Hand-over after the visit to a maker of large pump and gearbox housings

They want a heavy-load mobile robot: a driverless vehicle that carries housings between machining stations and has a six-axis arm on board to measure and handle them. Today a forklift brings each housing to a fixed measuring cell and back. We expect about 30 a year, each built to one customer's order, so customers must be able to fit their own tools.

What it must do:
- Carry 3000 kg spread over its deck, with the deck no higher than 620 mm.
- Drive at 0.7 m/s, climb a 5 degree ramp fully loaded, and move sideways into a station. It should stop within 10 mm there.
- Handle 100 kg on the arm, with the load's centre up to 200 mm from the tool flange and 150 mm off its axis. The flange is ISO 9409-1-100-6-M8. We deliver it with an optical measuring head.
- Reach 1.5 m past either side of the vehicle at bench height, about 1 m.
- Never tip, whatever the arm does, even with an empty deck.
- Work an eight-hour shift on a 48 V battery, which suits their chargers.
- Navigate over people and stacked goods up to 2.1 m high.

Ready to travel with the measuring head on, it must fit their goods lift: 3.2 m deep, 1.7 m wide, 2.7 m high and rated at 6.3 t for everything in it.

The halls are dry but dusty, with some coolant mist, so the control gear needs IP54. People use the same aisles; ISO 3691-4 and ISO 10218 apply.

We are a steel fabrication and machine-building shop. We have no moulding presses, and two fitters with a hoist assemble each machine.

# The design

**What the lift, the ramp and the arm ask**

The lift allows 6.3 t. With 3000 kg on the deck and 100 kg on the arm, the machine itself may weigh 3.2 t. My first budget is 2.3 t, but the pieces add up to about 2.62 t, so I calculate with 5.72 t in all, or 56 kN. On 5 degrees that pulls back with 4.9 kN. Rolling at 2 % adds 1.1 kN, so the wheels must push with 6.0 kN.

The load on the arm lies up to √(288² + 150²) = 325 mm from the wrist centre, because the flange is 88 mm from it. That is 319 N m at the wrist before anything moves.

**Moving sideways under a low deck**

Two driven wheels on a common axle cannot move sideways. Four roller wheels can, but each would put 14 kN on one or two small rollers, on a dusty ramp. I choose two wheels that both steer and drive, on the centre line 1640 mm apart, with four twin castors at the corners. Each wheel turns 120 degrees either way.

A drive motor standing on the steering plate would end at 328 + 215 + 30 of travel = 573 mm. That only just fits under a deck at 620, and it needs a right-angle gear stage. So the motor lies on the wheel's axis behind a 56:1 gearbox inside the hub, and the deck comes down to 550.

Rigidly mounted wheels would lose the floor at the ends of the ramp, so each drive unit slides on four posts with 30 mm of travel either way; the ramp uses 22. Four springs of 15.6 N/mm, compressed by 88, press with 5.5 kN, and the unit's own weight makes it 7 kN. The ramp then needs a friction of 6.0 / 14 = 0.43, which a clean dry floor gives and an oily one does not. The brakes rely on the same two wheels, so on a film of coolant the loaded machine could slide down among people. The castors must get spring-applied brakes too, fed through slip rings as they swivel without end: with all 56 kN holding, 4.9 / 56 = 0.09 is enough. They must close only once the wheels' brakes have had time to stop the machine on a dry floor, because all together could lift an empty one off two castors as it moves sideways. Each wheel needs 6.0 × 0.15 / 2 = 450 N m against 500 rated. Turning on the spot takes about 7000 × 0.7 × 0.1 / 4 = 120 N m; steering has 400. The castors carry the remaining 42 kN, 10.5 each on average against 22.6.

Over the ramp's crest the floor rises by 1100 × tan 2.5° = 48 mm between the castors. The vehicle's floor clears that by 14, but the charging contacts under it, 370 mm off the middle, stand only 46 mm up. Where they pass the crest, about 3 mm are left.

**Standing still while the arm works**

At full stretch sideways the arm and its load pull with about 5.3 kN m about the centre line. The empty vehicle keeps 11.7 kN on its castors, which stand 487 mm out: 5.7 kN m. That is no margin. Four electric jacks therefore lift the whole machine by 38 mm before the arm may unfold. Their soles stand 1388 mm apart, so 26.5 kN × 0.694 = 18.4 kN m holds it. With a full deck each jack carries 14 kN on average, against 20 rated. Stretched sideways, the arm adds 5.3 / 1.388 / 2 = 1.9 kN to each jack on that side. Over a corner it adds more, so the highest jack load, with J2 at its limit, must be worked out before release.

The arm stands at one end and the cabinet at the other, with about 1.17 m of deck between them. The cabinet and mast stand inside the arm's sweep, so software must keep the arm away from them.

**The arm, joint by joint**

The links are 1095 mm and 1270 mm long, with offsets of 175 at shoulder and elbow. The wrist centre reaches 175 + 1095 + 1282 = 2552 mm from the first axis.

J2 carries most. The load gives 981 N × 2.70 m = 2.65 kN m, and I estimate the arm itself at 2.1. A balancer would relieve part of that but adds a sprung unit to inspect, so I let a 251:1 reducer of 7000 N m carry everything, at 68 %. Its motor gives 35 × 251 × 0.8 = 7030 N m.

J3 holds 981 × 1.607 = 1.58 kN m plus about 0.6 of its own. That is 91 % of its 2400 and the tightest joint: with such a load it must accelerate gently, on its peak torque. J4 and J5 hold 319 N m against 410 and 390, J6 holds 147 against 245. J1 turns about an upright axis and holds nothing on level jacks; its 2450 N m is for acceleration.

The structure is lightly stressed at rest: about 10 MPa in the lower arm's waist and 18 in the forearm tube. The J4 bearings see 1.6 kN m of 2.2. Size is set by stiffness, castability and the cable way.

J1 to J3 end on polyurethane buffers. J1 has a sliding stop pin, so it keeps its full 180 degrees either way. A full-speed hit there may strain the lower arm beyond yield, so buffers are renewed and the arm inspected afterwards. That stays open: the stress of such a hit has to be calculated, and J1 needs thicker buffers or the lower arm a thicker wall if it yields.

**Making thirty a year**

The frame is S355 plate, laser-cut and welded. Welding pulls it out of true, so the seats of the guide posts and of the arm's foot are milled afterwards. The deck is 12 mm plate. Taken as a strip across the 650 mm between the main beams, it sees 37 MPa under 3 t.

Skirts, doors and cabinet walls are laser-cut DC01, rolled where an edge is round. Only the cabinet's two ball corners need a press tool. Foot and turret are sand-cast ductile iron. Lower arm, arm housing, forearm and wrist housing are sand-cast A356, which keeps weight off J2; patterns suit 30 a year, and the wall follows the load. Arm covers are sintered from PA12, since we cannot mould. Gears are 42CrMo4, hobbed and induction-hardened.

Servos, reducers, slewing rings, castors, jacks, battery, drives, scanners and the measuring sensor are bought. The J2 reducer is a size class, 370 mm across; the supplier's sheet must confirm it.

**Leads, assembly and service**

The harness leaves the cabinet through the deck and runs outside the main beam, clear of the wheels. Each wheel's leads hang in a free arch into the bore of its slewing ring. The arm's leads rise through the hollow J1, pass J2 and J3 in free loops and J4 through its bore. At J5 they lie in a loose spiral, which bends them instead of twisting them.

The fitters bolt castors, jacks and posts to the frame, slide on the two finished drive units, then fit the upper end skirts, deck, battery, cabinet, the other skirts and arm. The battery comes out downward on its own floor, with the frame raised on four lift pads. All six arm axes are set to zero with 6 mm pins in reamed holes.

**Check against the brief**

- Lift: met. Folded, it is 2.88 m long with the head, 1.50 m wide over the stop-button guards and 2.45 m high. The total is 5.7 t.
- Deck: met, 550 mm high. The strip estimate supports 3000 kg spread out; two signal lamps stand on it near its sides, and the folded arm hangs over the end next to it, about 0.6 m up.
- Speed: met, 320 deg/s × 150 mm = 0.84 m/s.
- Ramp: missed on a film of coolant, where the wheels lack the grip of 0.43 to climb it loaded, with or without brakes on the castors, and where the loaded machine is held only if the castors brake too. Their share of the pull is 4.9 × 42 / 56 = 3.7 kN, so each needs a brake of 3.7 × 80 / 4 = 74 N m on average; how that and its slip ring fit a castor with 160 mm wheels has to be worked out. Torque is enough; grip at 0.43, the hold of all brakes on a film of coolant and the 3 mm under the charging contacts at the crest are to be tested on their floor.
- Sideways travel: met, the wheels need 90 degrees and turn 120. Stopping within 10 mm: to be tested; the measuring head finds what remains.
- 100 kg on the arm: met for torque at every joint but J3. There it is not shown, as the 91 % rests on my guess of 0.6 kN m for the arm's own weight, which must first be summed from the pieces. The J1 bearings also take about 5.3 kN m of tilt, which the supplier must confirm.
- Flange: met, with six M8 on a 100 mm circle, a 63 mm recess and an 8 mm pin hole. Customers' own tools: met, they bolt on there and find 24 V and Ethernet at its socket.
- Reach: met, 2552 − 752 = 1800 mm past the side, with the shoulder at 1.08 m on the jacks. The cabinet blocks the arm toward the other end.
- Tipping: to be tested. I estimate a factor of 2.7 at rest and 1.6 at the J2 drive's peak. The second relies on the motor's rotor inertia. J2 is therefore limited to 7500 N m, but without that inertia a folded arm would have only 1.0 even there, so the motor's data must be confirmed.
- Eight hours: to be tested. 51.2 V × 300 Ah = 15.4 kWh allows 1.9 kW on average. The buyer must tell us whether their 48 V chargers suit LiFePO4 cells and the pilot contact.
- Sight: met, the lidar looks out from 2395 mm up.
- IP54: missed on the drive trays and on the brake board. The cabinet is built for it and to be tested. The wheel drives sit on trays behind the skirts and rely on their own housings, which is a weak spot. Each tray must get a gasketed IP54 housing round all that stands on it, the brake chopper too; how it sheds their heat and clears the harness just above them has to be worked out. The brake board lies bare in the arm's foot, behind finger holes; it must be cast in resin, with sealed buttons and plug. For the battery's protection board, the jacks' own drives and the elbow's junction box, the suppliers must confirm IP54.
- ISO 3691-4 and ISO 10218: to be assessed on the first machine.

**Sliding and dusty drives: still open in the model**

The model that follows still has castors without brakes, open drive trays and a bare brake board. All three hold up its release.

design.py (build123d, millimetres) builds the pieces and their assembly, and ends with product, the parts list, where each made piece names the folder of its shop programs. Its other words: bodies: what moves as one, the first standing still; joins: how the copies of a body hold; joints: a tree, each at 0 in the pose drawn; stops: copies that meet at the end of a range; couples: gears, screws, belts and cables; rolls: how it runs on the floor; springs: their two ends; cables: drawn only; order: each copy with the way it comes from, and how far; show: about six seconds of the product at work; along: threaded on before the wire is fixed; carries: the load of its use; yearly: how many are made in a year; spec: the ratings, loads, sizes and flows of such a product; drives: what moves each axis; tools: tool points with their payload. Part 1 of 7:

FILE: design.py
"""A heavy-load vehicle on two steered wheels, with a six-axis arm, a control cabinet and a sensor mast."""

import math
from functools import cache
from typing import NamedTuple

from build123d import *


# ---------------------------------------------------------------- standards

PITCH = {3: 0.5, 4: 0.7, 5: 0.8, 6: 1, 8: 1.25, 10: 1.5, 12: 1.75, 16: 2}  # ISO 261, coarse
CLEAR = {3: 3.4, 4: 4.5, 5: 5.5, 6: 6.6, 8: 9, 10: 11, 12: 13.5, 16: 17.5}  # ISO 273, medium
HEAD = {3: 5.5, 4: 7, 5: 8.5, 6: 10, 8: 13, 10: 16, 12: 18, 16: 24}  # ISO 4762
KEY = {3: 2.5, 4: 3, 5: 4, 6: 5, 8: 6, 10: 8, 12: 10, 16: 14}
BUTTON = {4: (7.6, 2.2), 5: (9.5, 2.75), 6: (10.5, 3.3), 8: (14, 4.4)}  # ISO 7380
WASHERS = {6: (16, 1.6), 8: (15, 1.6), 12: (26, 3), 16: (34, 4)}
SUNK = 2.24  # ISO 10642: head over thread diameter
FIT = 0.04  # play of a pilot in its H7 seat, taken off the pilot
TIGHT, BEARING_TIGHT = 0.08, 0.01  # interference of a pressed bush or tube, and of a k5 shaft in its bearing
LEAD_IN = 0.8
DOWEL_FLOAT = 0.5  # the room of a dowel along its slot, either way
SKIM = 1  # what is milled off rolled or welded plate to give a true seat
GAUGE, GAUGE_IN = 6, 6  # reamed holes in two links, which line up when their axis is at zero
BACKLASH = 0.05  # of each gear, in modules
DRILL_POINT = math.tan(math.radians(20))  # a 140 degree point: height over radius
HALF_TURNS = [Location(), Rot(0, 0, 180)]  # the vehicle's frame is the same turned end for end
FLIP = Rot(180, 0, 0)
SIDE = Plane.XZ  # side views are sketched here; SIDE.offset(-y) lies at y
SUB = Mode.SUBTRACT
SEAM_TURN = 217  # round bodies start here, off every parting plane

# ---------------------------------------------------------------- places


def facing(origin, way, x=None):
    """A plane at origin whose z points along way."""
    return Plane(origin, x or ((0, 0, 1) if abs(way[0]) > 0.9 else (1, 0, 0)), way)


def behind(plane, depth):
    """The plane that lies depth behind this one and looks the other way."""
    return Plane(plane.origin - plane.z_dir * depth, plane.x_dir, -plane.z_dir)


def spots(plane, points):
    return [plane.location * Pos(*point) for point in points]


def polar(radius, angle):
    return radius * math.cos(math.radians(angle)), radius * math.sin(math.radians(angle))


def bolt_circle(plane, diameter, count, start=None):
    first = 180 / count if start is None else start
    return spots(plane, [polar(diameter / 2, first + k * 360 / count) for k in range(count)])


def corners(plane, x, y, at=(0, 0)):
    return spots(plane, [(at[0] + i * x, at[1] + j * y) for i in (-1, 1) for j in (-1, 1)])


def pair(place, half, z=0.0):
    return [place * Pos(side * half, 0, z) for side in (-1, 1)]


def lifted(places, height):
    return [place * Pos(0, 0, height) for place in places]


# ---------------------------------------------------------------- features


def revolved(points):
    """The solid that a half section of (radius, z) points sweeps about z."""
    return Solid.revolve(Face(Wire.make_polygon([(*polar(r, SEAM_TURN), z) for r, z in points])), 360, Axis.Z)


def turned(points, plane=Plane.XY, mode=Mode.ADD):
    add(plane.location * revolved(points), mode=mode)


def disc(plane, diameter, z0, z1, mode=Mode.ADD):
    turned([(0, z0), (diameter / 2, z0), (diameter / 2, z1), (0, z1)], plane, mode)


def block(x0, x1, y0, y1, z0, z1, mode=Mode.ADD, plane=Plane.XY):
    add(plane.location * Solid.make_box(x1 - x0, y1 - y0, z1 - z0, Plane((x0, y0, z0))), mode=mode)


def seat(plane, diameter, depth):
    """A bored seat with its lead-in."""
    r = diameter / 2
    turned([(0, 0), (r + LEAD_IN, 0), (r, -LEAD_IN), (r, -depth), (0, -depth)], plane, SUB)


def edged(*points):
    """A half section of (radius, z) points; a third number chamfers that corner."""
    out = []
    for before, point, after in zip(points[-1:] + points[:-1], points, points[1:] + points[:1]):
        here = Vector(*point[:2])
        steps = [(Vector(*p[:2]) - here).normalized() * point[2] for p in (before, after)] if len(point) > 2 else [Vector()]
        out += [(round((here + step).X, 3), round((here + step).Y, 3)) for step in steps]
    return out


def cut_at(places, points):
    tool = revolved(points)
    add([place * tool for place in places], mode=SUB)


def drilled(places, diameter, depth):
    cut_at(places, [(0, 0), (diameter / 2, 0), (diameter / 2, -depth), (0, -depth)])


def tapped(places, m, depth):
    """Blind threads, drilled three pitches deeper."""
    core, end = (m - PITCH[m]) / 2, depth + 3 * PITCH[m]
    cut_at(places, [(0, 0), (m / 2, 0), (m / 2, -depth), (core, -depth), (core, -end), (0, -end - core * DRILL_POINT)])


def threaded(places, m, depth):
    """Threads right through."""
    drilled(places, m, depth)


def dowel_holes(places, diameter, depth):
    r = diameter / 2
    cut_at(places, [(0, 0), (r, 0), (r, -depth), (0, -depth - r * DRILL_POINT)])


def dowel_slot_outline(diameter):
    return [(side * DOWEL_FLOAT, 0, (diameter + FIT) / 2) for side in (-1, 1)]


def dowel_slots(places, diameter, depth):
    """A pilot centres the piece; the slot points at it, so that its dowel only clocks the piece."""
    for place in places:
        prism(Plane(place), dowel_slot_outline(diameter), -depth, 0, SUB)


def gauge_holes(*places):
    dowel_holes(places, GAUGE, GAUGE_IN)


def counterbored(places, m, sink, depth):
    r, wide = CLEAR[m] / 2, (HEAD[m] + 2) / 2
    cut_at(places, [(0, 0), (wide, 0), (wide, -sink), (r, -sink), (r, -depth), (0, -depth)])


def countersunk(places, m, depth):
    r, wide = CLEAR[m] / 2, SUNK * m / 2
    cut_at(places, [(0, 0), (wide, 0), (r, r - wide), (r, -depth), (0, -depth)])


def rounded(*points):
    """The circles that round the corners (x, y, radius) of a polygon, listed against the clock; a hollow corner has a negative radius."""
    circles = []
    for before, (x, y, r), after in zip(points[-1:] + points[:-1], points, points[1:] + points[:1]):
        a, b = ((Vector(p[0], p[1]) - Vector(x, y)).normalized() for p in (before, after))
        centre = Vector(x, y) + (a + b) * (abs(r) / a.cross(b).length)
        circles.append((centre.X, centre.Y, r))
    return circles


def oblong(x0, x1, y0, y1, r):
    return rounded((x0, y0, r), (x1, y0, r), (x1, y1, r), (x0, y1, r))


def belt(circles, inset=0):
    """The outline of lines and arcs that wraps round circles (x, y, radius), moved inward by inset."""
    circles = [(Vector(x, y), r - inset) for x, y, r in circles]
    runs = []
    for (a, ra), (b, rb) in zip(circles, circles[1:] + circles[:1]):
        angle = math.atan2((b - a).Y, (b - a).X) - math.acos((ra - rb) / (b - a).length)
        out = Vector(math.cos(angle), math.sin(angle))
        runs.append((a + out * ra, b + out * rb))
    edges = []
    for (start, end), (onward, _) in zip(runs, runs[1:] + runs[:1]):
        edges += [Edge.make_line(start, end), Edge.make_tangent_arc(end, end - start, onward)]
    return Wire(edges)


def arc_slot(radius, angle, half):
    """The outline of a round-ended slot that follows a circle about the origin, to this angle on both sides of +x."""
    sides = [Edge.make_three_point_arc(*(polar(radius + way * half, k * way * angle) for k in (-1, 0, 1))) for way in (1, -1)]
    ends = [Edge.make_tangent_arc(a @ 1, a % 1, b @ 0) for a, b in zip(sides, sides[::-1])]
    return Wire([sides[0], ends[0], sides[1], ends[1]])


def lofted(plane, levels):
    """A solid through outlines at heights over the plane: (height, circles, inset). Insets give draft and chamfers."""
    return Solid.make_loft([plane.offset(height).location * belt(circles, inset) for height, circles, inset in levels], ruled=True)


def across(levels):
    """The same for side views at given y."""
    return lofted(SIDE, [(-y, circles, inset) for y, circles, inset in levels])


def prism(plane, circles, z0, z1, mode=Mode.ADD):
    extrude(plane.offset(z0).location * Face(belt(circles)), z1 - z0, dir=plane.z_dir, mode=mode)


def outline(plane, points, z0, z1, mode=Mode.ADD):
    extrude(plane.offset(z0).location * Face(Wire.make_polygon(points)), z1 - z0, dir=plane.z_dir, mode=mode)


def folded(points, thick, radius):
    """The section of a folded sheet. points: the corners of one face; the metal lies to the left of their run. radius: inside, one for all bends or one each."""
    points = [Vector(*p) for p in points]
    ways = [(b - a).normalized() for a, b in zip(points, points[1:])]
    radii = radius if isinstance(radius, (list, tuple)) else [radius] * len(ways)
    faces = []
    for shift in (0, thick):
        lefts = [Vector(-w.Y, w.X) * shift for w in ways]
        at, edges = points[0] + lefts[0], []
        for k, (a, b) in enumerate(zip(ways, ways[1:])):
            back = (radii[k] + thick * (a.cross(b).Z > 0)) * math.tan(math.radians(a.get_angle(b)) / 2)
            start, end = points[k + 1] - a * back + lefts[k], points[k + 1] + b * back + lefts[k + 1]
            if (start - at).length > 1e-6:
                edges.append(Edge.make_line(at, start))
            edges.append(Edge.make_tangent_arc(start, a, end))
            at = end
        if (points[-1] + lefts[-1] - at).length > 1e-6:
            edges.append(Edge.make_line(at, points[-1] + lefts[-1]))
        faces.append(edges)
    ends = [Edge.make_line(faces[0][k] @ t, faces[1][k] @ t) for k, t in ((0, 0), (-1, 1))]
    return Face(Wire(faces[0] + faces[1] + ends))


def sheet(plane, points, thick, radius, z0, z1):
    extrude(plane.offset(z0).location * folded(points, thick, radius), z1 - z0, dir=plane.z_dir)


def involute(module, teeth, backlash):
    """The outline of a 20 degree spur gear, with a tooth on +x."""
    pitch = module * teeth / 2
    base, tip, root = pitch * math.cos(math.radians(20)), pitch + module, pitch - 1.25 * module
    roll = lambda r: math.tan(math.acos(min(base / r, 1))) - math.acos(min(base / r, 1))
    half = lambda r: math.degrees((math.pi * module / 2 - backlash) / (2 * pitch) + roll(pitch) - roll(r))
    low, edges = max(root, base), []
    for k in range(teeth):
        at = lambda r, side, k=k: polar(r, k * 360 / teeth + side * half(r))
        flank = [low, (2 * low + tip) / 3 if low > root else pitch, tip]
        edges += [Edge.make_three_point_arc(*(at(r, side) for r in flank)) for side in (-1, 1)]
        edges += [Edge.make_line(at(root, side), at(low, side)) for side in (-1, 1) if low > root]
        edges += [Edge.make_three_point_arc(at(tip, -1), at(tip, 0), at(tip, 1)), Edge.make_line(at(root, 1), at(root, -1, k + 1))]
    return Face(Wire(edges))


def teeth(module, count, z0, z1):
    extrude(Pos(0, 0, z0) * involute(module, count, BACKLASH * module), z1 - z0, dir=(0, 0, 1))


def key_top(shaft, key):
    """How far from the axis a DIN 6885 keyway in a hub reaches."""
    return shaft / 2 + {5: 2.3, 6: 2.8, 8: 3.3, 10: 3.3}[key]


def keyway(shaft, key, z0, z1):
    block(0, key_top(shaft, key), -key / 2, key / 2, z0, z1, SUB)


def shaft_key(shaft, key, z0, z1):
    block(0, key_top(shaft, key) - 0.3, (FIT - key) / 2, (key - FIT) / 2, z0, z1)


def female(places, m, depth, pitch=None):
    """The threads of a bought piece."""
    return [{"male": False, "d": m, "pitch": pitch or PITCH[m], "from": place.position, "to": (place * Pos(0, 0, -depth)).position} for place in places]


def male(m, pitch, z0, z1):
    return [{"male": True, "d": m, "pitch": pitch, "from": (0, 0, z0), "to": (0, 0, z1)}]


# ---------------------------------------------------------------- bought drive units


class Servo(NamedTuple):
    """An AC servo with brake and absolute encoder. Its flange face lies on z = 0, its keyed shaft points to +z."""

    side: float
    length: float
    flange: float
    pilot: float
    pcd: float
    m: int
    shaft: float
    reach: float
    key: float
    kg: float
    name: str


class Reducer(NamedTuple):
    """A cycloidal or planetary unit on its own main bearings. Its output face lies on z = 0 and looks to +z."""

    flange: float
    body: float
    out: float
    pilot: float
    length: float
    nose: float
    thick: float
    case: tuple  # bolt circle, count, thread
    bolts: tuple  # the same for the output
    dowel: float
    hub: float  # the input's diameter
    stub: float  # how far the input stands out behind
    ratio: float
    kg: float
    name: str
    bore: float = 0  # of a hollow unit
    through: bool = False  # the output's bolts pass through it from behind
    socket: Servo = None  # the motor whose shaft goes into the input
    back: float = 0  # room at the rear for a flange that takes this motor
    spigot: float = 14  # the length of the case's seat
    sealed: bool = False  # it has seals on its input side too, and grease ports of its own

    @property
    def tail(self):
        return self.body - RELIEF

    @property
    def core(self):
        """The carrier's diameter in the main bearings."""
        return min(self.bolts[0] + HEAD[self.bolts[2]] + 6, self.tail - 16)

    @property
    def face(self):
        """The thickness of the output flange."""
        return 16 if self.through else 2 * self.bolts[2] + 4

    @property
    def races(self):
        """Where the two main bearings begin and end."""
        wide, rear = round(self.length / 9), 5 - self.length + self.back
        return (-self.face - 1 - wide, -self.face - 1), (rear, rear + wide)


SERVO_PILOT, PILOT, PILOT_SEAT = 3, 4, 5  # heights of a servo's and of an output's pilot; depth of the latter's seat
RELIEF = 12  # how much slimmer a case's tail is than its seat
DOWEL_IN = 10  # a dowel stands this deep in each piece
DOWEL_SLOT_DEEP = DOWEL_IN + 2
COLLAR = 4  # a servo shaft's shoulder stands this far out of its flange
RUN = 0.05  # running gap inside bought units
INPUT_SEAL, PORT_M, PORT_WAY = 4, 6, 3  # of a sealed reducer: the section of its input seals; the thread and the bore of its grease ports

J1_SERVO = Servo(150, 268, 52, 110, 165, 10, 28, 58, 8, 21, "AC servo motor 400 V 4.5 kW, 21 N m, 3000 rpm at most, 150 square, with 24 V brake of 30 N m and absolute encoder")
J2_SERVO = Servo(180, 267, 20, 114.3, 200, 12, 35, 79, 10, 30, "AC servo motor 400 V 5.5 kW, 35 N m at 23 A, 4000 rpm at most, 180 square, with 24 V brake of 40 N m and absolute encoder")
J3_SERVO = Servo(130, 185, 14, 110, 145, 8, 24, 55, 8, 12, "AC servo motor 400 V 3 kW, 14.3 N m, 4000 rpm at most, 130 square, with 24 V brake of 24 N m and absolute encoder")
J4_SERVO = Servo(80, 165, 10, 70, 90, 5, 19, 40, 6, 4, "AC servo motor 400 V 1 kW, 3.2 N m, 5000 rpm at most, 80 square, with 24 V brake of 4 N m and absolute encoder")
J5_SERVO = Servo(80, 165, 11, 70, 90, 5, 14, 45, 5, 4, "AC servo motor 400 V 1 kW, 3.2 N m, 5000 rpm at most, 80 square, shaft 14, with 24 V brake of 4 N m and absolute encoder")
WHEEL_SERVO = Servo(130, 215, 14, 110, 145, 8, 24, 55, 8, 13, "servo motor 48 V 3 kW 75 A, 9.6 N m, 3000 rpm, 130 square, with 24 V brake of 10 N m and encoder")
STEER_SERVO = Servo(90, 240, 14, 70, 104, 6, 20, 54, 6, 7.5, "servo actuator 48 V 750 W with 30 to 1 planetary gearhead, 64 N m, brake and absolute encoder")

J1_GEAR = Reducer(290, 240, 200, 100, 105, 30, 25, (265, 12, 12), (160, 12, 12), 10, 90, 15, 49, 34, "hollow cycloidal reducer 290, 49 to 1, 2450 N m, bore 64", bore=64)
J2_GEAR = Reducer(370, 318, 280, 100, 136, 27, 30, (345, 20, 12), (220, 16, 16), 12, 56, 20, 251, 80, "cycloidal reducer 370, 251 to 1, 7000 N m", socket=J2_SERVO)  # it carries the arm without a balancer
J3_GEAR = Reducer(245, 200, 172, 70, 108, 25, 25, (224, 16, 10), (136, 12, 12), 10, 44, 13, 211, 27, "cycloidal reducer 245, 211 to 1, 2450 N m", socket=J3_SERVO)
J4_GEAR = Reducer(190, 150, 124, 66, 80, 22, 18, (173, 12, 8), (98, 8, 10), 8, 62, 60, 80, 11, "hollow cycloidal reducer 190 on roller bearings, 80 to 1, 490 N m, tilting moment 2200 N m and 4400 at a stop, bore 40", bore=40, through=True)
J5_GEAR = Reducer(159, 118, 94, 40, 62, 34, 14, (141, 12, 6), (68, 8, 8), 6, 20, 2, 105, 6.3, "cycloidal reducer 159, 105 to 1, 410 N m, sealed on both sides and filled with grease", through=True, sealed=True)
J6_GEAR = Reducer(134, 108, 92, 0, 58, 12, 12, (121, 10, 6), (80, 12, 6), 6, 34, 2, 107, 3.8, "hollow cycloidal reducer 134, 107 to 1, 245 N m, tilting moment 780 N m, bore 24, sealed on both sides and filled with grease", bore=24, spigot=10, sealed=True)
HUB_GEAR = Reducer(215, 170, 146, 70, 114, 67, 20, (194, 8, 10), (112, 8, 12), 0, 44, -8, 56, 15, "planetary wheel gearbox 215, 56 to 1, 600 N m, 25 kN radial", socket=WHEEL_SERVO, back=22)
J5_STUB = 17  # the keyed end of that reducer's input, which is as thick as its motor's
J6_SHAFT, FLAT_DEEP = 16, 1  # the upper end of the J6 rotor shaft; the depth of the flats on both its ends


def servo_bolts(servo, plane):
    return bolt_circle(plane, servo.pcd, 4)


def servo_seat(servo, plane, wall):
    """The pilot bore and four threads that take a servo whose place is plane."""
    face = behind(plane, 0)
    seat(face, servo.pilot, wall)
    tapped(servo_bolts(servo, face), servo.m, 2 * servo.m + 2)


def case_face(gear, plane):
    """The face that a reducer's flange lies on."""
    return plane.offset(-gear.nose - gear.thick)


def case_bolts(gear, face):
    return bolt_circle(face, *gear.case[:2])


def case_seat(gear, face):
    seat(face, gear.body, gear.spigot + 1)
    tapped(case_bolts(gear, face), gear.case[2], 2 * gear.case[2] + 3)


def output_bolts(gear, plane):
    return bolt_circle(plane, *gear.bolts[:2])


def screw_ring(gear, plane, wide):
    """The milled face under the heads of the output's screws."""
    inside, outside = (gear.bolts[0] - wide) / 2, (gear.bolts[0] + wide) / 2
    turned([(inside, 0), (outside, 0), (outside, 3), (inside, 3)], plane, SUB)


def output_dowel(gear, plane):
    return spots(plane, [(gear.bolts[0] / 2, 0)])


def output_seat(gear, plane):
    """The pilot seat and dowel slot in the link that lies on a reducer's output."""
    face = behind(plane, 0)
    seat(face, gear.pilot, PILOT_SEAT)
    dowel_slots(output_dowel(gear, face), gear.dowel, DOWEL_SLOT_DEEP)


def input_bolts(gear, plane):
    """Where a gear is screwed to a hollow input."""
    return bolt_circle(behind(plane, gear.length + gear.stub), (gear.hub + gear.bore) / 2, 6)


def input_thread(gear):
    return 6 if gear.hub > 80 else 5


def end_thread(servo):
    """The DIN 332 thread in a shaft's end."""
    return 8 if servo.shaft > 21 else 6 if servo.shaft > 16 else 5


def servo_sockets(servo):
    """The power and the feedback socket on a servo's +x side."""
    return spots(Plane((servo.side / 2 + 8, 0, 34 - servo.length), (0, 1, 0), (1, 0, 0)), [(side * servo.side / 7, 0) for side in (-1, 1)])


def make_stator(servo):
    half, s, back = servo.side / 2, servo.side, -servo.length
    with BuildPart() as stator:
        outline(Plane.XY, [(i * half * a, j * half * b) for i, j, turn in ((1, 1, 1), (-1, 1, -1), (-1, -1, 1), (1, -1, -1)) for a, b in ((1, 0.9), (0.9, 1))[::turn]], back, 0)
        drilled(corners(Plane.XY.offset(-servo.flange), 0.47 * s, 0.47 * s), 0.39 * s, servo.length)
        disc(Plane.XY, servo.pilot - FIT, 0, SERVO_PILOT)
        for socket in servo_sockets(servo):
            disc(Plane(socket), s / 6, -9, 0)
        drilled(servo_bolts(servo, Plane.XY), CLEAR[servo.m], servo.flange)
        shaft = servo.shaft / 2 + 3 + RUN
        turned([(0, SERVO_PILOT), (shaft, SERVO_PILOT), (shaft, 0.1 * back), (s / 4 + 1, 0.1 * back), (s / 4 + 1, 0.62 * back), (shaft, 0.62 * back), (shaft, 0.68 * back), (0.36 * s, 0.68 * back), (0.36 * s, 0.96 * back), (0, 0.96 * back)], mode=SUB)
    return stator.part


def make_rotor(servo):
    r, back = servo.shaft / 2, -servo.length
    with BuildPart() as rotor:
        front, rear = 0.1 * back - RUN, 0.62 * back + RUN
        turned(edged((0, servo.reach), (r - FIT / 4, servo.reach, LEAD_IN), (r - FIT / 4, COLLAR), (r + 3, COLLAR), (r + 3, front), (servo.side / 4, front), (servo.side / 4, rear), (r + 3, rear), (r + 3, 0.93 * back), (0, 0.93 * back)))
        shaft_key(servo.shaft, servo.key, COLLAR + 6, servo.reach - 3)
        threaded([Pos(0, 0, servo.reach)], end_thread(servo), 20)
    return rotor.part


def servo_ring(servo, diameter, z0, z1):
    r = servo.shaft / 2 + 3.5
    with BuildPart() as ring:
        turned([(r, -z0 * servo.length), (diameter / 2, -z0 * servo.length), (diameter / 2, -z1 * servo.length), (r, -z1 * servo.length)])
    return ring.part


def make_servo_brake(servo):
    return servo_ring(servo, 0.7 * servo.side, 0.68, 0.84)


def make_servo_encoder(servo):
    return servo_ring(servo, 0.5 * servo.side, 0.84, 0.95)


def hub_motor_face():
    return behind(Plane.XY, HUB_GEAR.length)


def grease_ports(gear):
    """In and out, on opposite sides of a sealed reducer's flange."""
    return [turn * facing((gear.flange / 2 - 0.5, 0, -gear.nose - gear.thick / 2), (1, 0, 0)).location for turn in HALF_TURNS]


def input_seal_backs(gear):
    """Where the seals between input and carrier begin: one at the rear, and one at the front of a hollow input."""
    return [-gear.length] + [-gear.face - 1.5 - INPUT_SEAL] * bool(gear.bore)


def make_case(gear):
    body, tail, land, race = (gear.body - FIT) / 2, gear.tail / 2, gear.out / 2 + 0.5, gear.tail / 2 - 3
    front, rear, end, lip = -gear.nose, -gear.nose - gear.thick, -gear.length, -min(8, gear.nose / 5)
    (inner, outer), (far, near) = gear.races
    with BuildPart() as case:
        groove = [(body, rear - 4), (body - 2.4, rear - 4), (body - 2.4, rear - 8), (body, rear - 8)] * (gear.flange > 160)
        slim = [(body, rear - gear.spigot, LEAD_IN), (tail, rear - gear.spigot), (tail, end)] if rear - gear.spigot > end else [(body, end, LEAD_IN)]
        inside = [(race, end), (race, near), (race - 2, near), (race - 2, inner), (race, inner), (race, outer + 0.5), (land, outer + 0.5), (land, lip - 5), (land + 3, lip - 5), (land + 3, lip)]
        turned(edged((body, lip, LEAD_IN), (body, front), (gear.flange / 2, front, 1), (gear.flange / 2, rear), (body, rear), *groove, *slim, *inside))
        drilled(case_bolts(gear, Plane.XY.offset(front)), CLEAR[gear.case[2]], gear.thick)
        if gear.back:
            turned([(WHEEL_SERVO.pilot / 2, end), (race, end), (race, far - 6), (WHEEL_SERVO.pilot / 2, far - 6)])
            threaded(servo_bolts(WHEEL_SERVO, hub_motor_face()), WHEEL_SERVO.m, 18)
        if gear.sealed:
            knee, mouth = Vector(race + 7, 0, (front + rear) / 2), Vector(race - 4, 0, min((front + rear) / 2, inner - 6))
            threaded(lifted(grease_ports(gear), 0.5), PORT_M, PORT_M + 3)
            drilled(grease_ports(gear), PORT_WAY, gear.flange / 2 - knee.X + 1)
            drilled([turn * facing(knee, tuple((knee - mouth).normalized()), (0, 1, 0)).location for turn in HALF_TURNS], PORT_WAY - 0.5, (knee - mouth).length)
    return case.part


def make_output(gear):
    out, core, pilot, hub = gear.out / 2, gear.core / 2, (gear.pilot - FIT) / 2, gear.hub / 2 + RUN
    (inner, outer), (far, near) = gear.races
    end, m = gear.back - gear.length, gear.bolts[2]
    with BuildPart() as output:
        rear = [(core, far), (core + 2, far), (core + 2, end)]
        crank = [(hub, end), (hub, near), (hub + 4, near), (hub + 4, inner), (hub, inner), (hub, -gear.face), (gear.bore / 2, -gear.face)]
        boss = [(gear.bore / 2, PILOT), (pilot, PILOT, LEAD_IN), (pilot, 0)] if gear.pilot else [(gear.bore / 2, 0, LEAD_IN)]
        turned(edged(*boss, (out, 0), (out, outer + 1), (core + 2, outer + 1), (core + 2, outer), (core, outer), *rear, *crank))
        if gear.through:
            counterbored(output_bolts(gear, behind(Plane.XY, gear.length)), m, m, gear.length)
        else:
            threaded(output_bolts(gear, Plane.XY), m, 2 * m)
        if gear.dowel:
            drilled(output_dowel(gear, Plane.XY), gear.dowel, DOWEL_IN)
        if gear.sealed:
            for z in input_seal_backs(gear):
                disc(Plane.XY, gear.hub + 2 * INPUT_SEAL, z, z + INPUT_SEAL, SUB)
    return output.part


def make_input(gear):
    hub, end, bore = gear.hub / 2, -gear.length - gear.stub, gear.bore / 2
    (inner, _), (_, near) = gear.races
    with BuildPart() as shaft:
        turned(edged((bore, -gear.face - 1), (hub, -gear.face - 1), (hub, inner - RUN), (hub + 3.5, inner - RUN), (hub + 3.5, near + RUN), (hub - FIT / 4, near + RUN), (hub - FIT / 4, end, LEAD_IN), (bore, end)))
        if gear.socket:
            disc(Plane.XY, gear.socket.shaft, end, end + gear.socket.reach, SUB)
            keyway(gear.socket.shaft, gear.socket.key, end, end + gear.socket.reach)
        elif gear in (J1_GEAR, J4_GEAR):
            threaded(input_bolts(gear, Plane.XY), input_thread(gear), 14)
        elif gear is J5_GEAR:
            disc(Plane.XY, J5_SERVO.shaft - FIT / 2, end - J5_STUB, end)
            shaft_key(J5_SERVO.shaft, J5_SERVO.key, end - J5_STUB + 2, end - 2)
            threaded([behind(Plane.XY, J5_STUB - end).location], end_thread(J5_SERVO), 14)
        else:
            block(bore - FLAT_DEEP + FIT, bore + 1, -6, 6, end + 1, end + 16)
    return shaft.part


def make_main_bearings(gear):
    inside, outside = gear.core / 2 + RUN, gear.tail / 2 - 3
    with BuildPart() as pair:
        for z0, z1 in gear.races:
            turned([(inside, z0 + RUN), (outside, z0 + RUN), (outside, z1 - RUN), (inside, z1 - RUN)])
    return pair.part


def slim_seal(shaft, bore, z):
    """The half section of a lip seal between these radii, from z up."""
    return [(shaft - 0.5, z + 1.5), (shaft + 1, z), (bore, z), (bore, z + INPUT_SEAL), (shaft + 1, z + INPUT_SEAL), (shaft - 0.5, z + 2.5)]


def make_input_seals(gear):
    with BuildPart() as seals:
        for z in input_seal_backs(gear):
            turned(slim_seal(gear.hub / 2, gear.hub / 2 + INPUT_SEAL, z))
    return seals.part


def make_seals(gear):
    """The lip seal of the output, and the O-ring of the case's seat or, in a sealed unit, the lip seal behind the rear bearing."""
    r, lip, rear = gear.out / 2, -min(8, gear.nose / 5), -gear.nose - gear.thick
    with BuildPart() as seals:
        turned([(r - 0.4, lip - 2), (r + 1.5, lip), (r + 3.5, lip), (r + 3.5, lip - 5), (r + 1.5, lip - 5), (r - 0.4, lip - 3)])
        if gear.flange > 160:
            with Locations((0, 0, rear - 6)):
                Torus(gear.body / 2 - 0.9, 1.5)
        if gear.sealed:
            turned(slim_seal(gear.core / 2 + 2, gear.tail / 2 - 3, -gear.length))
    return seals.part


# ---------------------------------------------------------------- fasteners and boxed electrics


@cache
def make_screw(standard, m, length):
    r, point = m / 2, min(0.1 * m, 0.6)
    with BuildPart() as screw:
        if standard == "ISO10642":
            top, head = 0, [(r, r - SUNK * r), (SUNK * r, 0)]
        elif standard == "ISO7380":
            wide, top = BUTTON[m]
            head = [(r, 0), (wide / 2, 0), (wide / 2, 0.15 * top), (0.4 * wide, 0.62 * top), (0.23 * wide, top)]
        else:
            top, head = m, [(r, 0), (HEAD[m] / 2, 0), (HEAD[m] / 2, 0.9 * m), (HEAD[m] / 2 - 0.1 * m, m)]
        turned([(0, -length), (r - point, -length), (r, point - length), *head, (0, top)])
        with BuildSketch(Plane.XY.offset(top)):
            RegularPolygon(KEY[m] / 2 if standard == "ISO4762" else 0.3 * m, 6, major_radius=False)
        extrude(amount=-0.5 * m if standard == "ISO4762" else -0.3 * m, mode=SUB)
    return screw.part


@cache
def make_plug(m):
    """An ISO 4026 screw, as long as it is thick, that closes a grease port."""
    with BuildPart() as plug:
        turned(edged((0, -m), (m / 2, -m, 0.6), (m / 2, 0), (0, 0)))
        with BuildSketch():
            RegularPolygon(m / 4, 6, major_radius=False)
        extrude(amount=-0.4 * m, mode=SUB)
    return plug.part


@cache
def make_dowel(diameter, length):
    with BuildPart() as dowel:
        turned(edged((0, 0), (diameter / 2, 0, diameter / 10), (diameter / 2, length, diameter / 10), (0, length)))
    return dowel.part


def make_ring(inside, outside, height):
    """A washer, spacer or plain ring."""
    with BuildPart() as ring:
        turned([(inside / 2, 0), (outside / 2, 0), (outside / 2, height), (inside / 2, height)])
    return ring.part


def make_standoff(m, flats, length):
    """A hexagon post with a male thread under z = 0 and a female one on top."""
    with BuildPart() as post:
        with BuildSketch():
            RegularPolygon(flats / 2, 6, major_radius=False)
        extrude(amount=length)
        disc(Plane.XY, m, -8, 0)
        threaded([Pos(0, 0, length)], m, 12)
    return post.part


def make_grommet(hole, wall, blind=False):
    with BuildPart() as grommet:
        r, bead = hole / 2, min(hole / 15, 2)
        turned(edged((r - 3, 2, 1), (r + 3, 2, 1), (r + 3, 0), (r, 0), (r, -wall), (r + bead, -wall), (r + bead / 2, -wall - 2), (r - 3, -wall - 2, 1)))
        if blind:
            disc(Plane.XY, hole - 3, -1, 2)
    return grommet.part


def make_lip_seal(shaft, outside, wide):
    """A DIN 3760 shaft seal. Its back lies on z = 0, and its lip looks down to the grease."""
    r, case = shaft / 2, outside / 2 + 0.1
    with BuildPart() as seal:
        turned([(r + 0.5, 0), (r + 0.5, -2), (r - 0.4, 2.5 - wide), (r + 2, 1.5 - wide), (r + 2.5, -2), (case - 2.5, -2), (case - 2.5, -wide), (case, -wide), (case, -0.8), (case - 0.8, 0)])
    return seal.part


def make_earth_stud():
    """An M6 weld stud with its ring lug, toothed washer and nut."""
    with BuildPart() as stud:
        turned([(0, 0), (4, 0), (4, 1), (3, 1), (3, 3), (6, 3), (6, 5), (5, 5), (5, 10), (3, 10), (3, STUD_L), (0, STUD_L)])
    return stud.part


class Device(NamedTuple):
    """A boxed unit on a foot plate with ears at both ends of its length, which runs along y."""

    wide: float
    long: float
    high: float
    kg: float
    name: str
    m: int = 5


EAR, EAR_T, STUD_L = 20, 4, 14


def device_screws(device, place):
    across_it = (-0.4 * device.wide, 0.4 * device.wide) if device.kg > 10 else (0,)
    return [place * Pos(x, side * (device.long + EAR) / 2, EAR_T) for x in across_it for side in (-1, 1)]


def terminal(device, place, along=0.0):
    """A point on a unit's row of sockets, from -1 to 1 along it."""
    return place * Pos(0, along * (device.long / 2 - 14), device.high + 10)


def make_device(device):
    w, l = device.wide / 2, device.long / 2
    with BuildPart() as unit:
        prism(Plane.XY, oblong(-w, w, -l, l, 4), 0, device.high)
        block(4 - w, w - 4, -l - EAR, l + EAR, 0, EAR_T)
        block(-9, 9, 8 - l, l - 8, device.high, device.high + 10)
        drilled(device_screws(device, Location()), CLEAR[device.m], EAR_T)
    return unit.part


# ---------------------------------------------------------------- vehicle: outside

DECK_Z, DECK_T, RIM_H, RIM_T = 550, 12, 40, 10
SKIRT_X, SKIRT_Y, SKIRT_R, SHEET = 1310, 710, 85, 2
OVERHANG = 40  # of deck and bumper
DECK_X, DECK_Y, DECK_R = SKIRT_X + OVERHANG, SKIRT_Y + OVERHANG, SKIRT_R + OVERHANG
STRAIGHT = SKIRT_X - SKIRT_R
FLOOR_GAP, BUMPER_H, SLOT_LOW, SLOT_TOP, SKIRT_TOP = 60, 38, 178, 234, 530
WEB_X, WEB_Y, WEB_T, WEB_R = 1240, 645, 6, 9  # the frame's outer plates are the back of the scanner slot
CORNER_CUT = 110
SCANNER_XY = (1250, 650)
LAMP_DECK = [Pos(-345, y, DECK_Z) for y in (-615, 615)]
STOP_BASE = [facing((-965, -SKIRT_Y, 414), (0, -1, 0)).location]  # turned end for end
STOP_HOLE, LAMP_HOLE = 22.3, 16.5

# ---------------------------------------------------------------- frame

FRAME_LOW, FRAME_TOP = FLOOR_GAP + SHEET, DECK_Z - DECK_T
INNER_X, INNER_Y = WEB_X - WEB_T, WEB_Y - WEB_T
WEB_ENDS = (-1080, 1180)
BEAM_Y, PLATE_T, BAY_X, CASTOR_BAY_X = 325, 10, 440, 865
OUT_Y = BEAM_Y + PLATE_T
PAD_T, RAIL_W, RAIL_T, RAIL_X = 25, 50, 20, 1100
SHELF_Z, SHELF_T, TRAY_Z, TRAY_T, FLOOR_T, BRACKET_T = 215, 15, 250, 6, 8, 6
UNIT_X, POST_X, POST_Y = 820, 260, 240
PAD_WINDOW = 140  # half the length of the rear pad's lightening window between the posts
CASTOR_XY, CASTOR_BOLTS = (1055, 487), (70, 52)
JACK_XY, JACK_SIDE, JACK_BOLT, JACK_SHELF_T = (780, 570), 90, 52, 20
JACK_FOOT_W, JACK_FOOT_T, JACK_SOLE, JACK_GAP = 120, 25, 24, 2  # a jack's foot reaches out under the side web, up to the skirt
JACK_FOOT_TOP, JACK_BAY = FRAME_LOW + PLATE_T + JACK_FOOT_T, JACK_FOOT_W / 2 + 3 * JACK_GAP
LIFT_PAD, LIFT_PAD_T, SEAT_T = 100, 20, DECK_T + 1
TAB_W, TAB_L, TAB_T, TAB_HOLE = 36, 50, 10, 32
SIDE_FIXINGS, END_FIXINGS = (-1000, -350, 300, 950), (-420, 360)  # of the lower skirt; the upper one's are their mirror image
DECK_TOP = Plane.XY.offset(DECK_Z)
UNITS = [turn * Pos(-UNIT_X, 0, 0) for turn in HALF_TURNS]
POSTS = [(i * POST_X, j * POST_Y) for i in (-1, 1) for j in (-1, 1)]
RAIL_SCREWS = [(x, 0) for x in (-1040, -560, 0, 560, 1040)]
PAD_SCREWS = [(x, y) for x in (-1195, -495) for y in (-290, 290)]
DECK_SCREWS = [turn * place for turn in HALF_TURNS for place in spots(DECK_TOP, PAD_SCREWS + [(x, RAIL_W / 2 - INNER_Y) for x, _ in RAIL_SCREWS])]
ARM_WAY, CABINET_WAY, WAY_D = (-640, 0), (960, 440), 110  # the cabinet's way lies outside the main beam, away from the rear wheel
TRUNK_SILL, TRUNK_HALF = 430, 200  # the leads of a wheel and of the arm lie on this edge of a bulkhead
FLOOR_RAIL_W, FLOOR_PLAY = 35, 1
FLOOR_SCREWS = spots(behind(Plane.XY, -FRAME_LOW), [(x, FLOOR_RAIL_W / 2 - BEAM_Y) for x in (-380, -130, 130, 380)])
FRAME_STUD = facing((BAY_X, 100, 502), (-1, 0, 0)).location

BATTERY = Device(760, 520, 330, 150, "LiFePO4 battery 51.2 V 300 Ah, 400 A, 700 A peak, with fuse, thermistors, protection board on CAN and a switched 100 A charge port", 8)
CHARGER = Device(120, 200, 6, 1.5, "charging contact plate 60 V 100 A, two poles and a pilot contact")
WHEEL_DRIVE = Device(140, 200, 60, 1.8, "servo drive 48 V 100 A, 220 A peak, CANopen, safe torque off, brake output")
STEER_DRIVE = Device(100, 150, 40, 0.7, "servo drive 48 V 25 A, 70 A peak, CANopen, safe torque off, brake output")
CONTACTOR = Device(70, 70, 75, 0.6, "DC contactor 48 V 400 A with precharge, coil 24 V and mirror contact")
BATTERY_PLUG = Device(70, 160, 40, 0.9, "battery connector 58 V 400 A with 100 A charge contacts and data contacts, keyed and finger-safe")
FUSE_BLOCK = Device(60, 160, 45, 0.8, "fuse block 58 V with one 125 A and three 30 A fuses and a minus bar")
CHOPPER = Device(80, 200, 45, 1.6, "brake chopper 48 V, on at 59 V, with resistor 0.6 ohm cooled through its base, 1.5 kW for 60 s, 5.8 kW peak, and thermal switch")
BRAKE_RELAY = Device(40, 90, 45, 0.2, "brake relay module 24 V 4 A: it switches two motor brakes from their drives to an outside supply")
BATTERY_AT, CHARGER_AT, CHARGER_WAY = Pos(0, 0, FRAME_LOW + FLOOR_T), Pos(BAY_X - 70, 0, FRAME_LOW) * FLIP, BAY_X - 32
TRAY_Y = -(OUT_Y + INNER_Y) / 2
CHOPPER_AT, WHEEL_DRIVE_AT, STEER_DRIVE_AT, BRAKE_RELAY_AT, CONTACTOR_AT, BATTERY_PLUG_AT, FUSE_BLOCK_AT = (Pos(x, TRAY_Y + 20, TRAY_Z + TRAY_T) for x in (-365, -225, -85, 10, 90, 230, 350))
ON_TRAY = [(WHEEL_DRIVE, WHEEL_DRIVE_AT), (STEER_DRIVE, STEER_DRIVE_AT), (CONTACTOR, CONTACTOR_AT), (FUSE_BLOCK, FUSE_BLOCK_AT), (CHOPPER, CHOPPER_AT), (BRAKE_RELAY, BRAKE_RELAY_AT)]  # the far tray has the battery's plug too
SCANNER_Z, SCANNER_SIDE, SCANNER_BODY, SCANNER_HOOD = 116, 60, 56, 48
SCANNER_AT = Pos(*SCANNER_XY, SCANNER_Z)
SCANNER_WAY, SCANNER_WAY_D = facing((WEB_X - CORNER_CUT / 2, WEB_Y - CORNER_CUT / 2, SCANNER_Z + 25), (1, 1, 0), (0, 0, 1)), 30
SCANNER_SCREWS = spots(behind(Plane.XY, 0), [(-20, 0), (20, 0)])


def make_side_web():
    with BuildPart() as web:
        block(*WEB_ENDS, -WEB_Y, -INNER_Y, FRAME_LOW, FRAME_TOP)
        disc(facing((STOP_BASE[0].position.X, -INNER_Y, STOP_BASE[0].position.Z), (0, -1, 0)), 40, 0, WEB_T, SUB)
        disc(Plane(SIDE_EDGE_LEAD), EDGE_LEAD_D, 0, SKIRT_Y - INNER_Y, SUB)
        prism(SIDE, oblong(20 - BAY_X, BAY_X - 20, TRAY_Z + 25, 480, 30), INNER_Y, WEB_Y, SUB)  # behind the skirt, it opens the drive tray
        for x in (-JACK_XY[0], JACK_XY[0]):
            prism(SIDE, oblong(x - JACK_BAY, x + JACK_BAY, 0, JACK_FOOT_TOP + 3 * JACK_GAP, 12), INNER_Y, WEB_Y, SUB)
    return web.part


def make_end_web():
    with BuildPart() as web:
        path = [(WEB_ENDS[1], -WEB_Y), (WEB_X, -WEB_Y), (WEB_X, WEB_Y - CORNER_CUT), (WEB_X - CORNER_CUT, WEB_Y), (-WEB_ENDS[0], WEB_Y)]
        sheet(Plane.XY, path, WEB_T, WEB_R, FRAME_LOW, FRAME_TOP)
        disc(SCANNER_WAY, SCANNER_WAY_D, -WEB_T - 1, 1, SUB)
        disc(Plane(END_EDGE_LEAD), EDGE_LEAD_D, 0, SKIRT_X - INNER_X, SUB)
    return web.part


def make_main_beam():
    with BuildPart() as beam:
        block(-INNER_X, INNER_X, 0, PLATE_T, FRAME_LOW, FRAME_TOP)
        for x0, x1, z0 in ((-1170, -930, 290), (-810, -510, 140), (-380, -40, 300)):
            for side in (-1, 1):
                prism(SIDE, oblong(*sorted((side * x0, side * x1)), z0, FRAME_TOP - 75, 40), -PLATE_T, 0, SUB)
    return beam.part

def make_bulkhead():
    with BuildPart() as plate:
        block(0, PLATE_T, -BEAM_Y, BEAM_Y, FRAME_LOW, FRAME_TOP)
        prism(Plane.YZ, oblong(70 - BEAM_Y, BEAM_Y - 70, 140, TRUNK_SILL - 45, 40), 0, PLATE_T, SUB)
        prism(Plane.YZ, oblong(-TRUNK_HALF, TRUNK_HALF, TRUNK_SILL, TRUNK_SILL + 60, 20), 0, PLATE_T, SUB)
    return plate.part


def make_edge_guard():
    with BuildPart() as guard:
        half = TRUNK_HALF - 22
        prism(SIDE, oblong(-3, PLATE_T + 3, TRUNK_SILL - 12, TRUNK_SILL + 3, 2.5), -half, half)
        block(0, PLATE_T, -half, half, TRUNK_SILL - 12, TRUNK_SILL, SUB)
    return guard.part


def make_outrigger():
    with BuildPart() as plate:
        step = [(INNER_Y, FRAME_TOP - RAIL_T), (INNER_Y - RAIL_W, FRAME_TOP - RAIL_T), (INNER_Y - RAIL_W, FRAME_TOP)]
        outline(Plane.YZ, [(OUT_Y, FRAME_LOW), (INNER_Y, FRAME_LOW), *step, (OUT_Y, FRAME_TOP)], -PLATE_T / 2, PLATE_T / 2)
        for z0, z1 in ((105, 185), (285, FRAME_TOP - 60)):
            prism(Plane.YZ, oblong(OUT_Y + 45, INNER_Y - 45, z0, z1, 30), -PLATE_T, PLATE_T, SUB)
    return plate.part


def make_castor_shelf():
    with BuildPart() as shelf:
        cut, x0 = CORNER_CUT + 4, CASTOR_BAY_X + PLATE_T
        outline(Plane.XY, [(x0, OUT_Y), (INNER_X, OUT_Y), (INNER_X, INNER_Y - cut), (INNER_X - cut, INNER_Y), (x0, INNER_Y)], -SHELF_T / 2, SHELF_T / 2)
        threaded(corners(Plane.XY.offset(SHELF_T / 2), *CASTOR_BOLTS, CASTOR_XY), 12, SHELF_T)
        drilled([Pos(CASTOR_XY[0] + 25, INNER_Y - 45, SHELF_T / 2)], 30, SHELF_T)
    return shelf.part


def make_jack_shelf():
    with BuildPart() as shelf:
        top, half = Plane((*JACK_XY, JACK_SHELF_T / 2)), JACK_SIDE / 2 + 1
        inner, knee = JACK_XY[1] - JACK_BOLT - 22, JACK_XY[0] - 110
        outline(Plane.XY, [(BAY_X + PLATE_T, INNER_Y), (BAY_X + PLATE_T, INNER_Y - 50), (knee, inner), (CASTOR_BAY_X, inner), (CASTOR_BAY_X, INNER_Y)], -JACK_SHELF_T / 2, JACK_SHELF_T / 2)
        prism(top, oblong(-half, half, -half, half, 22), -JACK_SHELF_T, 0, SUB)
        threaded(corners(top, JACK_BOLT, JACK_BOLT), 12, JACK_SHELF_T)
    return shelf.part


def make_lift_pad():
    """Flush with the frame's lower edge: a workshop jack or a fork bears here when the battery or a drive unit is changed."""
    with BuildPart() as pad:
        block(-LIFT_PAD / 2, LIFT_PAD / 2, -LIFT_PAD / 2, LIFT_PAD / 2, 0, LIFT_PAD_T)
    return pad.part


def pad_plate():
    block(-INNER_X, -BAY_X - PLATE_T, -BEAM_Y, BEAM_Y, FRAME_TOP - PAD_T, FRAME_TOP)
    threaded(spots(Plane.XY.offset(FRAME_TOP), PAD_SCREWS), 10, PAD_T)


def on_deck(places, z):
    """Places of the arm's foot, as they fall on the plane at z."""
    return [Pos(J1_X + p.position.X, p.position.Y, z) for p in places]


def arm_pad_blank():
    with BuildPart() as pad:
        pad_plate()
        threaded(on_deck(FOOT_BOLTS, FRAME_TOP), 16, PAD_T)
        drilled([Pos(*ARM_WAY, FRAME_TOP)], WAY_D + 20, PAD_T)
        drilled([Pos(J1_X, 0, FRAME_TOP)], 260, PAD_T)
    return pad.part


def rear_pad_blank():
    with BuildPart() as pad:
        pad_plate()
        prism(Plane.XY, oblong(-1130, -550, -150, 150, 60), FRAME_TOP - PAD_T, FRAME_TOP, SUB)
        prism(Plane.XY, oblong(-UNIT_X - PAD_WINDOW, -UNIT_X + PAD_WINDOW, -POST_Y, POST_Y, 60), FRAME_TOP - PAD_T, FRAME_TOP, SUB)
    return pad.part


def with_post_seats(blank):
    """The four seats are milled in one plane once the frame is welded, so the posts stand parallel."""
    with BuildPart() as pad:
        add(blank)
        for place in POST_SEATS:
            disc(Plane(place), SPRING_SEAT, 0, SEAT_DEEP, SUB)
            seat(Plane(place), POST_SPIGOT, POST_SPIGOT_L + 1)
            threaded(bolt_circle(Plane(place), POST_PCD, 4), 10, PAD_T)
    return pad.part


def make_arm_pad():
    return with_post_seats(arm_pad_blank())


def make_rear_pad():
    return with_post_seats(rear_pad_blank())


def foot_seat_outline(gap=0):
    return oblong(FOOT_BOLT_R - 41 - gap, FOOT_BOLT_R + 21 + gap, -52 - gap, 52 + gap, 8 + gap)


def make_foot_seat(thick=SEAT_T):
    """Three are welded to the arm pad, stand through the deck, and are faced together and left bare."""
    with BuildPart() as seat_block:
        prism(Plane.XY, foot_seat_outline(), 0, thick)
        drilled([Pos(FOOT_BOLT_R, side * FOOT_BOLT_Y, thick) for side in (-1, 1)], CLEAR[16], thick)
        drilled([Pos(FOOT_BOLT_R, 0, thick)], FOOT_DOWEL, thick)
    return seat_block.part


def make_deck_rail():
    with BuildPart() as rail:
        top = Plane.XY.offset(RAIL_T)
        block(-RAIL_X, RAIL_X, -RAIL_W / 2, RAIL_W / 2, 0, RAIL_T)
        threaded(spots(top, RAIL_SCREWS), 10, RAIL_T)
        lamp = LAMP_DECK[0].position.X
        for x in (lamp, -lamp):
            prism(Plane.XY, oblong(x - 20, x + 20, -14, RAIL_W, 12), 0, RAIL_T, SUB)
    return rail.part


def make_floor_rail():
    with BuildPart() as rail:
        low = FRAME_LOW + FLOOR_T
        block(20 - BAY_X, BAY_X - 20, BEAM_Y - FLOOR_RAIL_W, BEAM_Y, low, low + RAIL_T)
        threaded(lifted(FLOOR_SCREWS, -FLOOR_T), 8, RAIL_T)
    return rail.part


def make_battery_floor():
    """Screwed to its rails from below, so that the battery is lowered out with it."""
    with BuildPart() as floor:
        x, y = BAY_X - FLOOR_PLAY, BEAM_Y - FLOOR_PLAY
        prism(Plane.XY, oblong(-x, x, -y, y, 10), FRAME_LOW, FRAME_LOW + FLOOR_T)
        countersunk([turn * screw for turn in HALF_TURNS for screw in FLOOR_SCREWS], 8, FLOOR_T)
        threaded(lifted(device_screws(BATTERY, BATTERY_AT), -EAR_T), BATTERY.m, FLOOR_T)
        threaded(lifted(device_screws(CHARGER, CHARGER_AT), -EAR_T), CHARGER.m, FLOOR_T)
        drilled([Pos(CHARGER_WAY, 0, FRAME_LOW + FLOOR_T)], 36, FLOOR_T)
    return floor.part


def make_drive_tray():
    with BuildPart() as tray:
        block(-BAY_X, BAY_X, -INNER_Y, -OUT_Y, TRAY_Z, TRAY_Z + TRAY_T)
        for device, place in [*ON_TRAY, (BATTERY_PLUG, BATTERY_PLUG_AT)]:
            threaded(lifted(device_screws(device, place), -EAR_T), device.m, TRAY_T)
    return tray.part


def make_skirt_tab():
    with BuildPart() as tab:
        block(-TAB_W / 2, TAB_W / 2, -TAB_L, 0, 0, TAB_T)
        threaded([Pos(0, -TAB_HOLE, TAB_T)], 6, TAB_T)
    return tab.part


def tabs(z, way):
    """Where the tabs of one skirt stand on a side web and an end web."""
    return [Pos(way * x, -WEB_Y, z) for x in SIDE_FIXINGS] + [Pos(WEB_X, way * y, z) * Rot(0, 0, 90) for y in END_FIXINGS]


LOWER_TABS, UPPER_TABS = tabs(FLOOR_GAP + SHEET, 1), tabs(SLOT_TOP + SHEET, -1)


def make_scanner_bracket():
    with BuildPart() as bracket:
        half, wall = SCANNER_SIDE / 2, WEB_X + WEB_Y - CORNER_CUT - sum(SCANNER_XY)
        outline(Plane.XY, [(half, -half), (half, half), (-half, half), (wall / 2 - half, wall / 2 + half), (wall / 2 + half, wall / 2 - half)], -BRACKET_T, 0)
        drilled(SCANNER_SCREWS, CLEAR[5], -BRACKET_T)
    return bracket.part


def make_scanner_body():
    with BuildPart() as body:
        prism(Plane.XY, oblong(-SCANNER_SIDE / 2, SCANNER_SIDE / 2, -SCANNER_SIDE / 2, SCANNER_SIDE / 2, 8), 0, SCANNER_BODY)
        top = SLOT_TOP - SCANNER_Z - 3
        turned([(0, SCANNER_BODY), (SCANNER_HOOD / 2 - 2, SCANNER_BODY), (SCANNER_HOOD / 2, top), (0, top)])
        threaded(SCANNER_SCREWS, 5, 10)
    return body.part


# ---------------------------------------------------------------- deck, skirts and bumper

LEDGE_GAP = 2
SIDE_BUMPER_SCREWS = spots(facing((0, SHEET - SKIRT_Y, FLOOR_GAP + BUMPER_H / 2), (0, 1, 0)), [(x, 0) for x in (-1100, -450, 450, 1100)])
END_BUMPER_SCREWS = spots(facing((SKIRT_X - SHEET, 0, FLOOR_GAP + BUMPER_H / 2), (-1, 0, 0)), [(0, y) for y in (-500, 0, 500)])
SIDE_EDGE_LEAD, END_EDGE_LEAD, EDGE_LEAD_D = SIDE_BUMPER_SCREWS[2] * Pos(150, 0), END_BUMPER_SCREWS[1] * Pos(0, -200), 12
EDGE_GROMMETS = [SIDE_EDGE_LEAD * Pos(0, 0, SKIRT_Y - SHEET - WEB_Y) * FLIP, END_EDGE_LEAD * Pos(0, 0, SKIRT_X - SHEET - WEB_X) * FLIP]
END_RUN = [(STRAIGHT, -SKIRT_Y), (SKIRT_X, -SKIRT_Y), (SKIRT_X, SKIRT_Y), (STRAIGHT, SKIRT_Y)]


def make_deck():
    with BuildPart() as deck:
        prism(Plane.XY, oblong(RIM_T - DECK_X, DECK_X - RIM_T, RIM_T - DECK_Y, DECK_Y - RIM_T, DECK_R - RIM_T), FRAME_TOP, DECK_Z)
        countersunk(DECK_SCREWS, 10, DECK_T)
        for place in FOOT_SEATS:
            prism(Plane(place), foot_seat_outline(5), 0, DECK_T, SUB)
        drilled(CABINET_SCREWS, CLEAR[10], DECK_T)
        drilled(CABINET_DOWELS, CABINET_DOWEL, DECK_T)
        drilled(spots(DECK_TOP, [ARM_WAY, CABINET_WAY]), WAY_D, DECK_T)
        drilled(LAMP_DECK, LAMP_HOLE, DECK_T)
    return deck.part


RIM_EDGE = 3
RIM_PATH = [(0, RIM_T / 2 - DECK_Y), (DECK_X - RIM_T / 2, RIM_T / 2 - DECK_Y), (DECK_X - RIM_T / 2, DECK_Y - RIM_T / 2), (0, DECK_Y - RIM_T / 2)]


def make_deck_rim():
    with BuildPart() as rim:
        with BuildLine(Plane.XY.offset(DECK_Z - RIM_H / 2)) as path:
            FilletPolyline(*RIM_PATH, radius=DECK_R - RIM_T / 2)
        with BuildSketch(Plane.YZ):
            with Locations((RIM_PATH[0][1], DECK_Z - RIM_H / 2)):
                RectangleRounded(RIM_T, RIM_H, RIM_EDGE)
        sweep(path=path.wire())
    return rim.part


def make_upper_side_skirt():
    with BuildPart() as skirt:
        block(-STRAIGHT, STRAIGHT, -SKIRT_Y, SHEET - SKIRT_Y, SLOT_TOP, SKIRT_TOP)
        drilled(STOP_BASE, STOP_HOLE, SHEET)
    return skirt.part


def make_lower_side_skirt():
    with BuildPart() as skirt:
        block(-STRAIGHT, STRAIGHT, -SKIRT_Y, SHEET - SKIRT_Y, FLOOR_GAP, SLOT_LOW)
        drilled(SIDE_BUMPER_SCREWS, CLEAR[5], SHEET)
        drilled([SIDE_EDGE_LEAD], EDGE_LEAD_D, SHEET)
    return skirt.part


def make_upper_end_skirt():
    with BuildPart() as skirt:
        sheet(Plane.XY, END_RUN, SHEET, SKIRT_R - SHEET, SLOT_TOP, SKIRT_TOP)
    return skirt.part


def make_lower_end_skirt():
    with BuildPart() as skirt:
        sheet(Plane.XY, END_RUN, SHEET, SKIRT_R - SHEET, FLOOR_GAP, SLOT_LOW)
        drilled(END_BUMPER_SCREWS, CLEAR[5], SHEET)
        drilled([END_EDGE_LEAD], EDGE_LEAD_D, SHEET)
    return skirt.part


def make_side_ledge(holes=False, x0=-STRAIGHT, x1=STRAIGHT):
    with BuildPart() as ledge:
        block(x0, x1, SHEET - SKIRT_Y, -WEB_Y - LEDGE_GAP, 0, SHEET)
        if holes:
            drilled([Pos(way * x, -WEB_Y - TAB_HOLE, SHEET) for x in SIDE_FIXINGS for way in (-1, 1) if x0 < way * x < x1], CLEAR[8], SHEET)
    return ledge.part


def make_side_fixing_ledge():
    return make_side_ledge(True)


def make_middle_ledge():
    """The lowest ledge is in three lengths, between which the jacks' feet come down."""
    return make_side_ledge(True, JACK_BAY - JACK_XY[0], JACK_XY[0] - JACK_BAY)


def make_outer_ledge():
    return make_side_ledge(True, JACK_XY[0] + JACK_BAY)


def end_ledge():
    x, y = WEB_X + LEDGE_GAP, WEB_Y + LEDGE_GAP
    prism(Plane.XY, oblong(0, SKIRT_X - SHEET, SHEET - SKIRT_Y, SKIRT_Y - SHEET, SKIRT_R - SHEET), 0, SHEET)
    keep_out = [(-1, -DECK_Y), (STRAIGHT, -DECK_Y), (STRAIGHT, -y), (x, -y), (x, y - CORNER_CUT), (x - CORNER_CUT + 6, y - 6), (x - CORNER_CUT + 6, y - 1), (STRAIGHT, y - 1), (STRAIGHT, DECK_Y), (-1, DECK_Y)]
    outline(Plane.XY, keep_out, 0, SHEET, SUB)


def make_end_fixing_ledge():
    with BuildPart() as ledge:
        end_ledge()
        drilled([Pos(WEB_X + TAB_HOLE, way * y, SHEET) for y in END_FIXINGS for way in (-1, 1)], CLEAR[8], SHEET)
    return ledge.part


def make_slot_ledge():
    with BuildPart() as ledge:
        end_ledge()
        x, y = SCANNER_XY
        prism(Plane.XY, oblong(WEB_X - 2 * CORNER_CUT, x + SCANNER_HOOD / 2, y - SCANNER_HOOD / 2, y + SCANNER_HOOD / 2, SCANNER_HOOD / 2 - 2), 0, SHEET, SUB)
    return ledge.part


def bumper_section(plane):
    with BuildSketch(plane) as section:
        with Locations((-SKIRT_Y - OVERHANG / 2, FLOOR_GAP + BUMPER_H / 2)):
            Rectangle(OVERHANG, BUMPER_H)
        fillet(section.vertices().group_by(Axis.X)[0], 10)
    return section.sketch


def make_side_bumper():
    with BuildPart() as bumper:
        extrude(bumper_section(Plane.YZ), STRAIGHT, both=True)
        threaded(lifted(SIDE_BUMPER_SCREWS, -SHEET), 5, 12)
    return bumper.part


def make_end_bumper():
    with BuildPart() as bumper:
        with BuildLine() as path:
            TangentArc(END_RUN[0], (SKIRT_X, SKIRT_R - SKIRT_Y), tangent=(1, 0))
            Line((SKIRT_X, SKIRT_R - SKIRT_Y), (SKIRT_X, SKIRT_Y - SKIRT_R))
            TangentArc((SKIRT_X, SKIRT_Y - SKIRT_R), END_RUN[-1], tangent=(0, 1))
        sweep(bumper_section(Plane.YZ.offset(STRAIGHT)), path=path.wire())
        threaded(lifted(END_BUMPER_SCREWS, -SHEET), 5, 12)
    return bumper.part


# ---------------------------------------------------------------- stop buttons and lamps

GUARD_D, GUARD_H, GUARD_BASE = 70, 42, 3


def make_stop_guard():
    with BuildPart() as guard:
        r = GUARD_D / 2
        turned(edged((STOP_HOLE / 2, 0), (r, 0), (r, GUARD_H, 1.5), (r - 5, GUARD_H, 1), (r - 7, GUARD_BASE), (STOP_HOLE / 2, GUARD_BASE)))
        prism(SIDE, rounded((-12, 16, 9), (12, 16, 9), (20, GUARD_H + 12, 3), (-20, GUARD_H + 12, 3)), -r, r, SUB)
    return guard.part


def make_stop_button():
    with BuildPart() as button:
        turned([(0, -14), (11, -14), (11, GUARD_BASE), (15, GUARD_BASE), (15, 21), (20, 23), (20, 34), (16, 39), (8, 41), (0, 41.5)])
    return button.part


def make_stop_contacts():
    with BuildPart() as contacts:
        disc(Plane.XY, 30, -16, -SHEET)
        block(-15, 15, -19, 19, -47, -16)
        disc(Plane.XY, 22, -15, 0, SUB)
    return contacts.part


LAMP_R, LAMP_BASE = 46, 12


def make_lamp_base():
    with BuildPart() as base:
        turned([(0, -22), (8, -22), (8, 0), (LAMP_R + 1, 0), (LAMP_R + 1, LAMP_BASE), (0, LAMP_BASE)])
    return base.part


def make_lamp_dome():
    with BuildPart() as dome:
        with Locations((0, 0, LAMP_BASE)):
            Sphere(LAMP_R, arc_size1=0, align=None)
    return dome.part


def make_lamp_nut():
    with BuildPart() as nut:
        with BuildSketch():
            RegularPolygon(11, 6, major_radius=False)
            Circle(8, mode=SUB)
        extrude(amount=-6)
    return nut.part


# ---------------------------------------------------------------- steered drive wheels

WHEEL_R, WHEEL_W, RIM_R, WHEEL_WEB = 150, 100, 125, 25
HUB_AT = facing((0, WHEEL_WEB - WHEEL_W / 2, WHEEL_R), (0, -1, 0))
WHEEL_MOTOR_AT = Plane(HUB_AT.offset(-HUB_GEAR.length).origin, (0, 0, 1), HUB_AT.z_dir)
LEG_FACE, LEG_T, LEG_X, GUSSET_X = case_face(HUB_GEAR, HUB_AT), 20, 125, 95
SWIVEL_Z, SWIVEL_T, SPRUNG_LOW, SPRUNG_T = 308, 20, 378, 20
SWIVEL_TOP, SPRUNG_TOP = SWIVEL_Z + SWIVEL_T, SPRUNG_LOW + SPRUNG_T
RING_Z, SPRUNG_Z = SWIVEL_TOP - SKIM, SPRUNG_LOW + SKIM  # the milled seats of the slewing ring
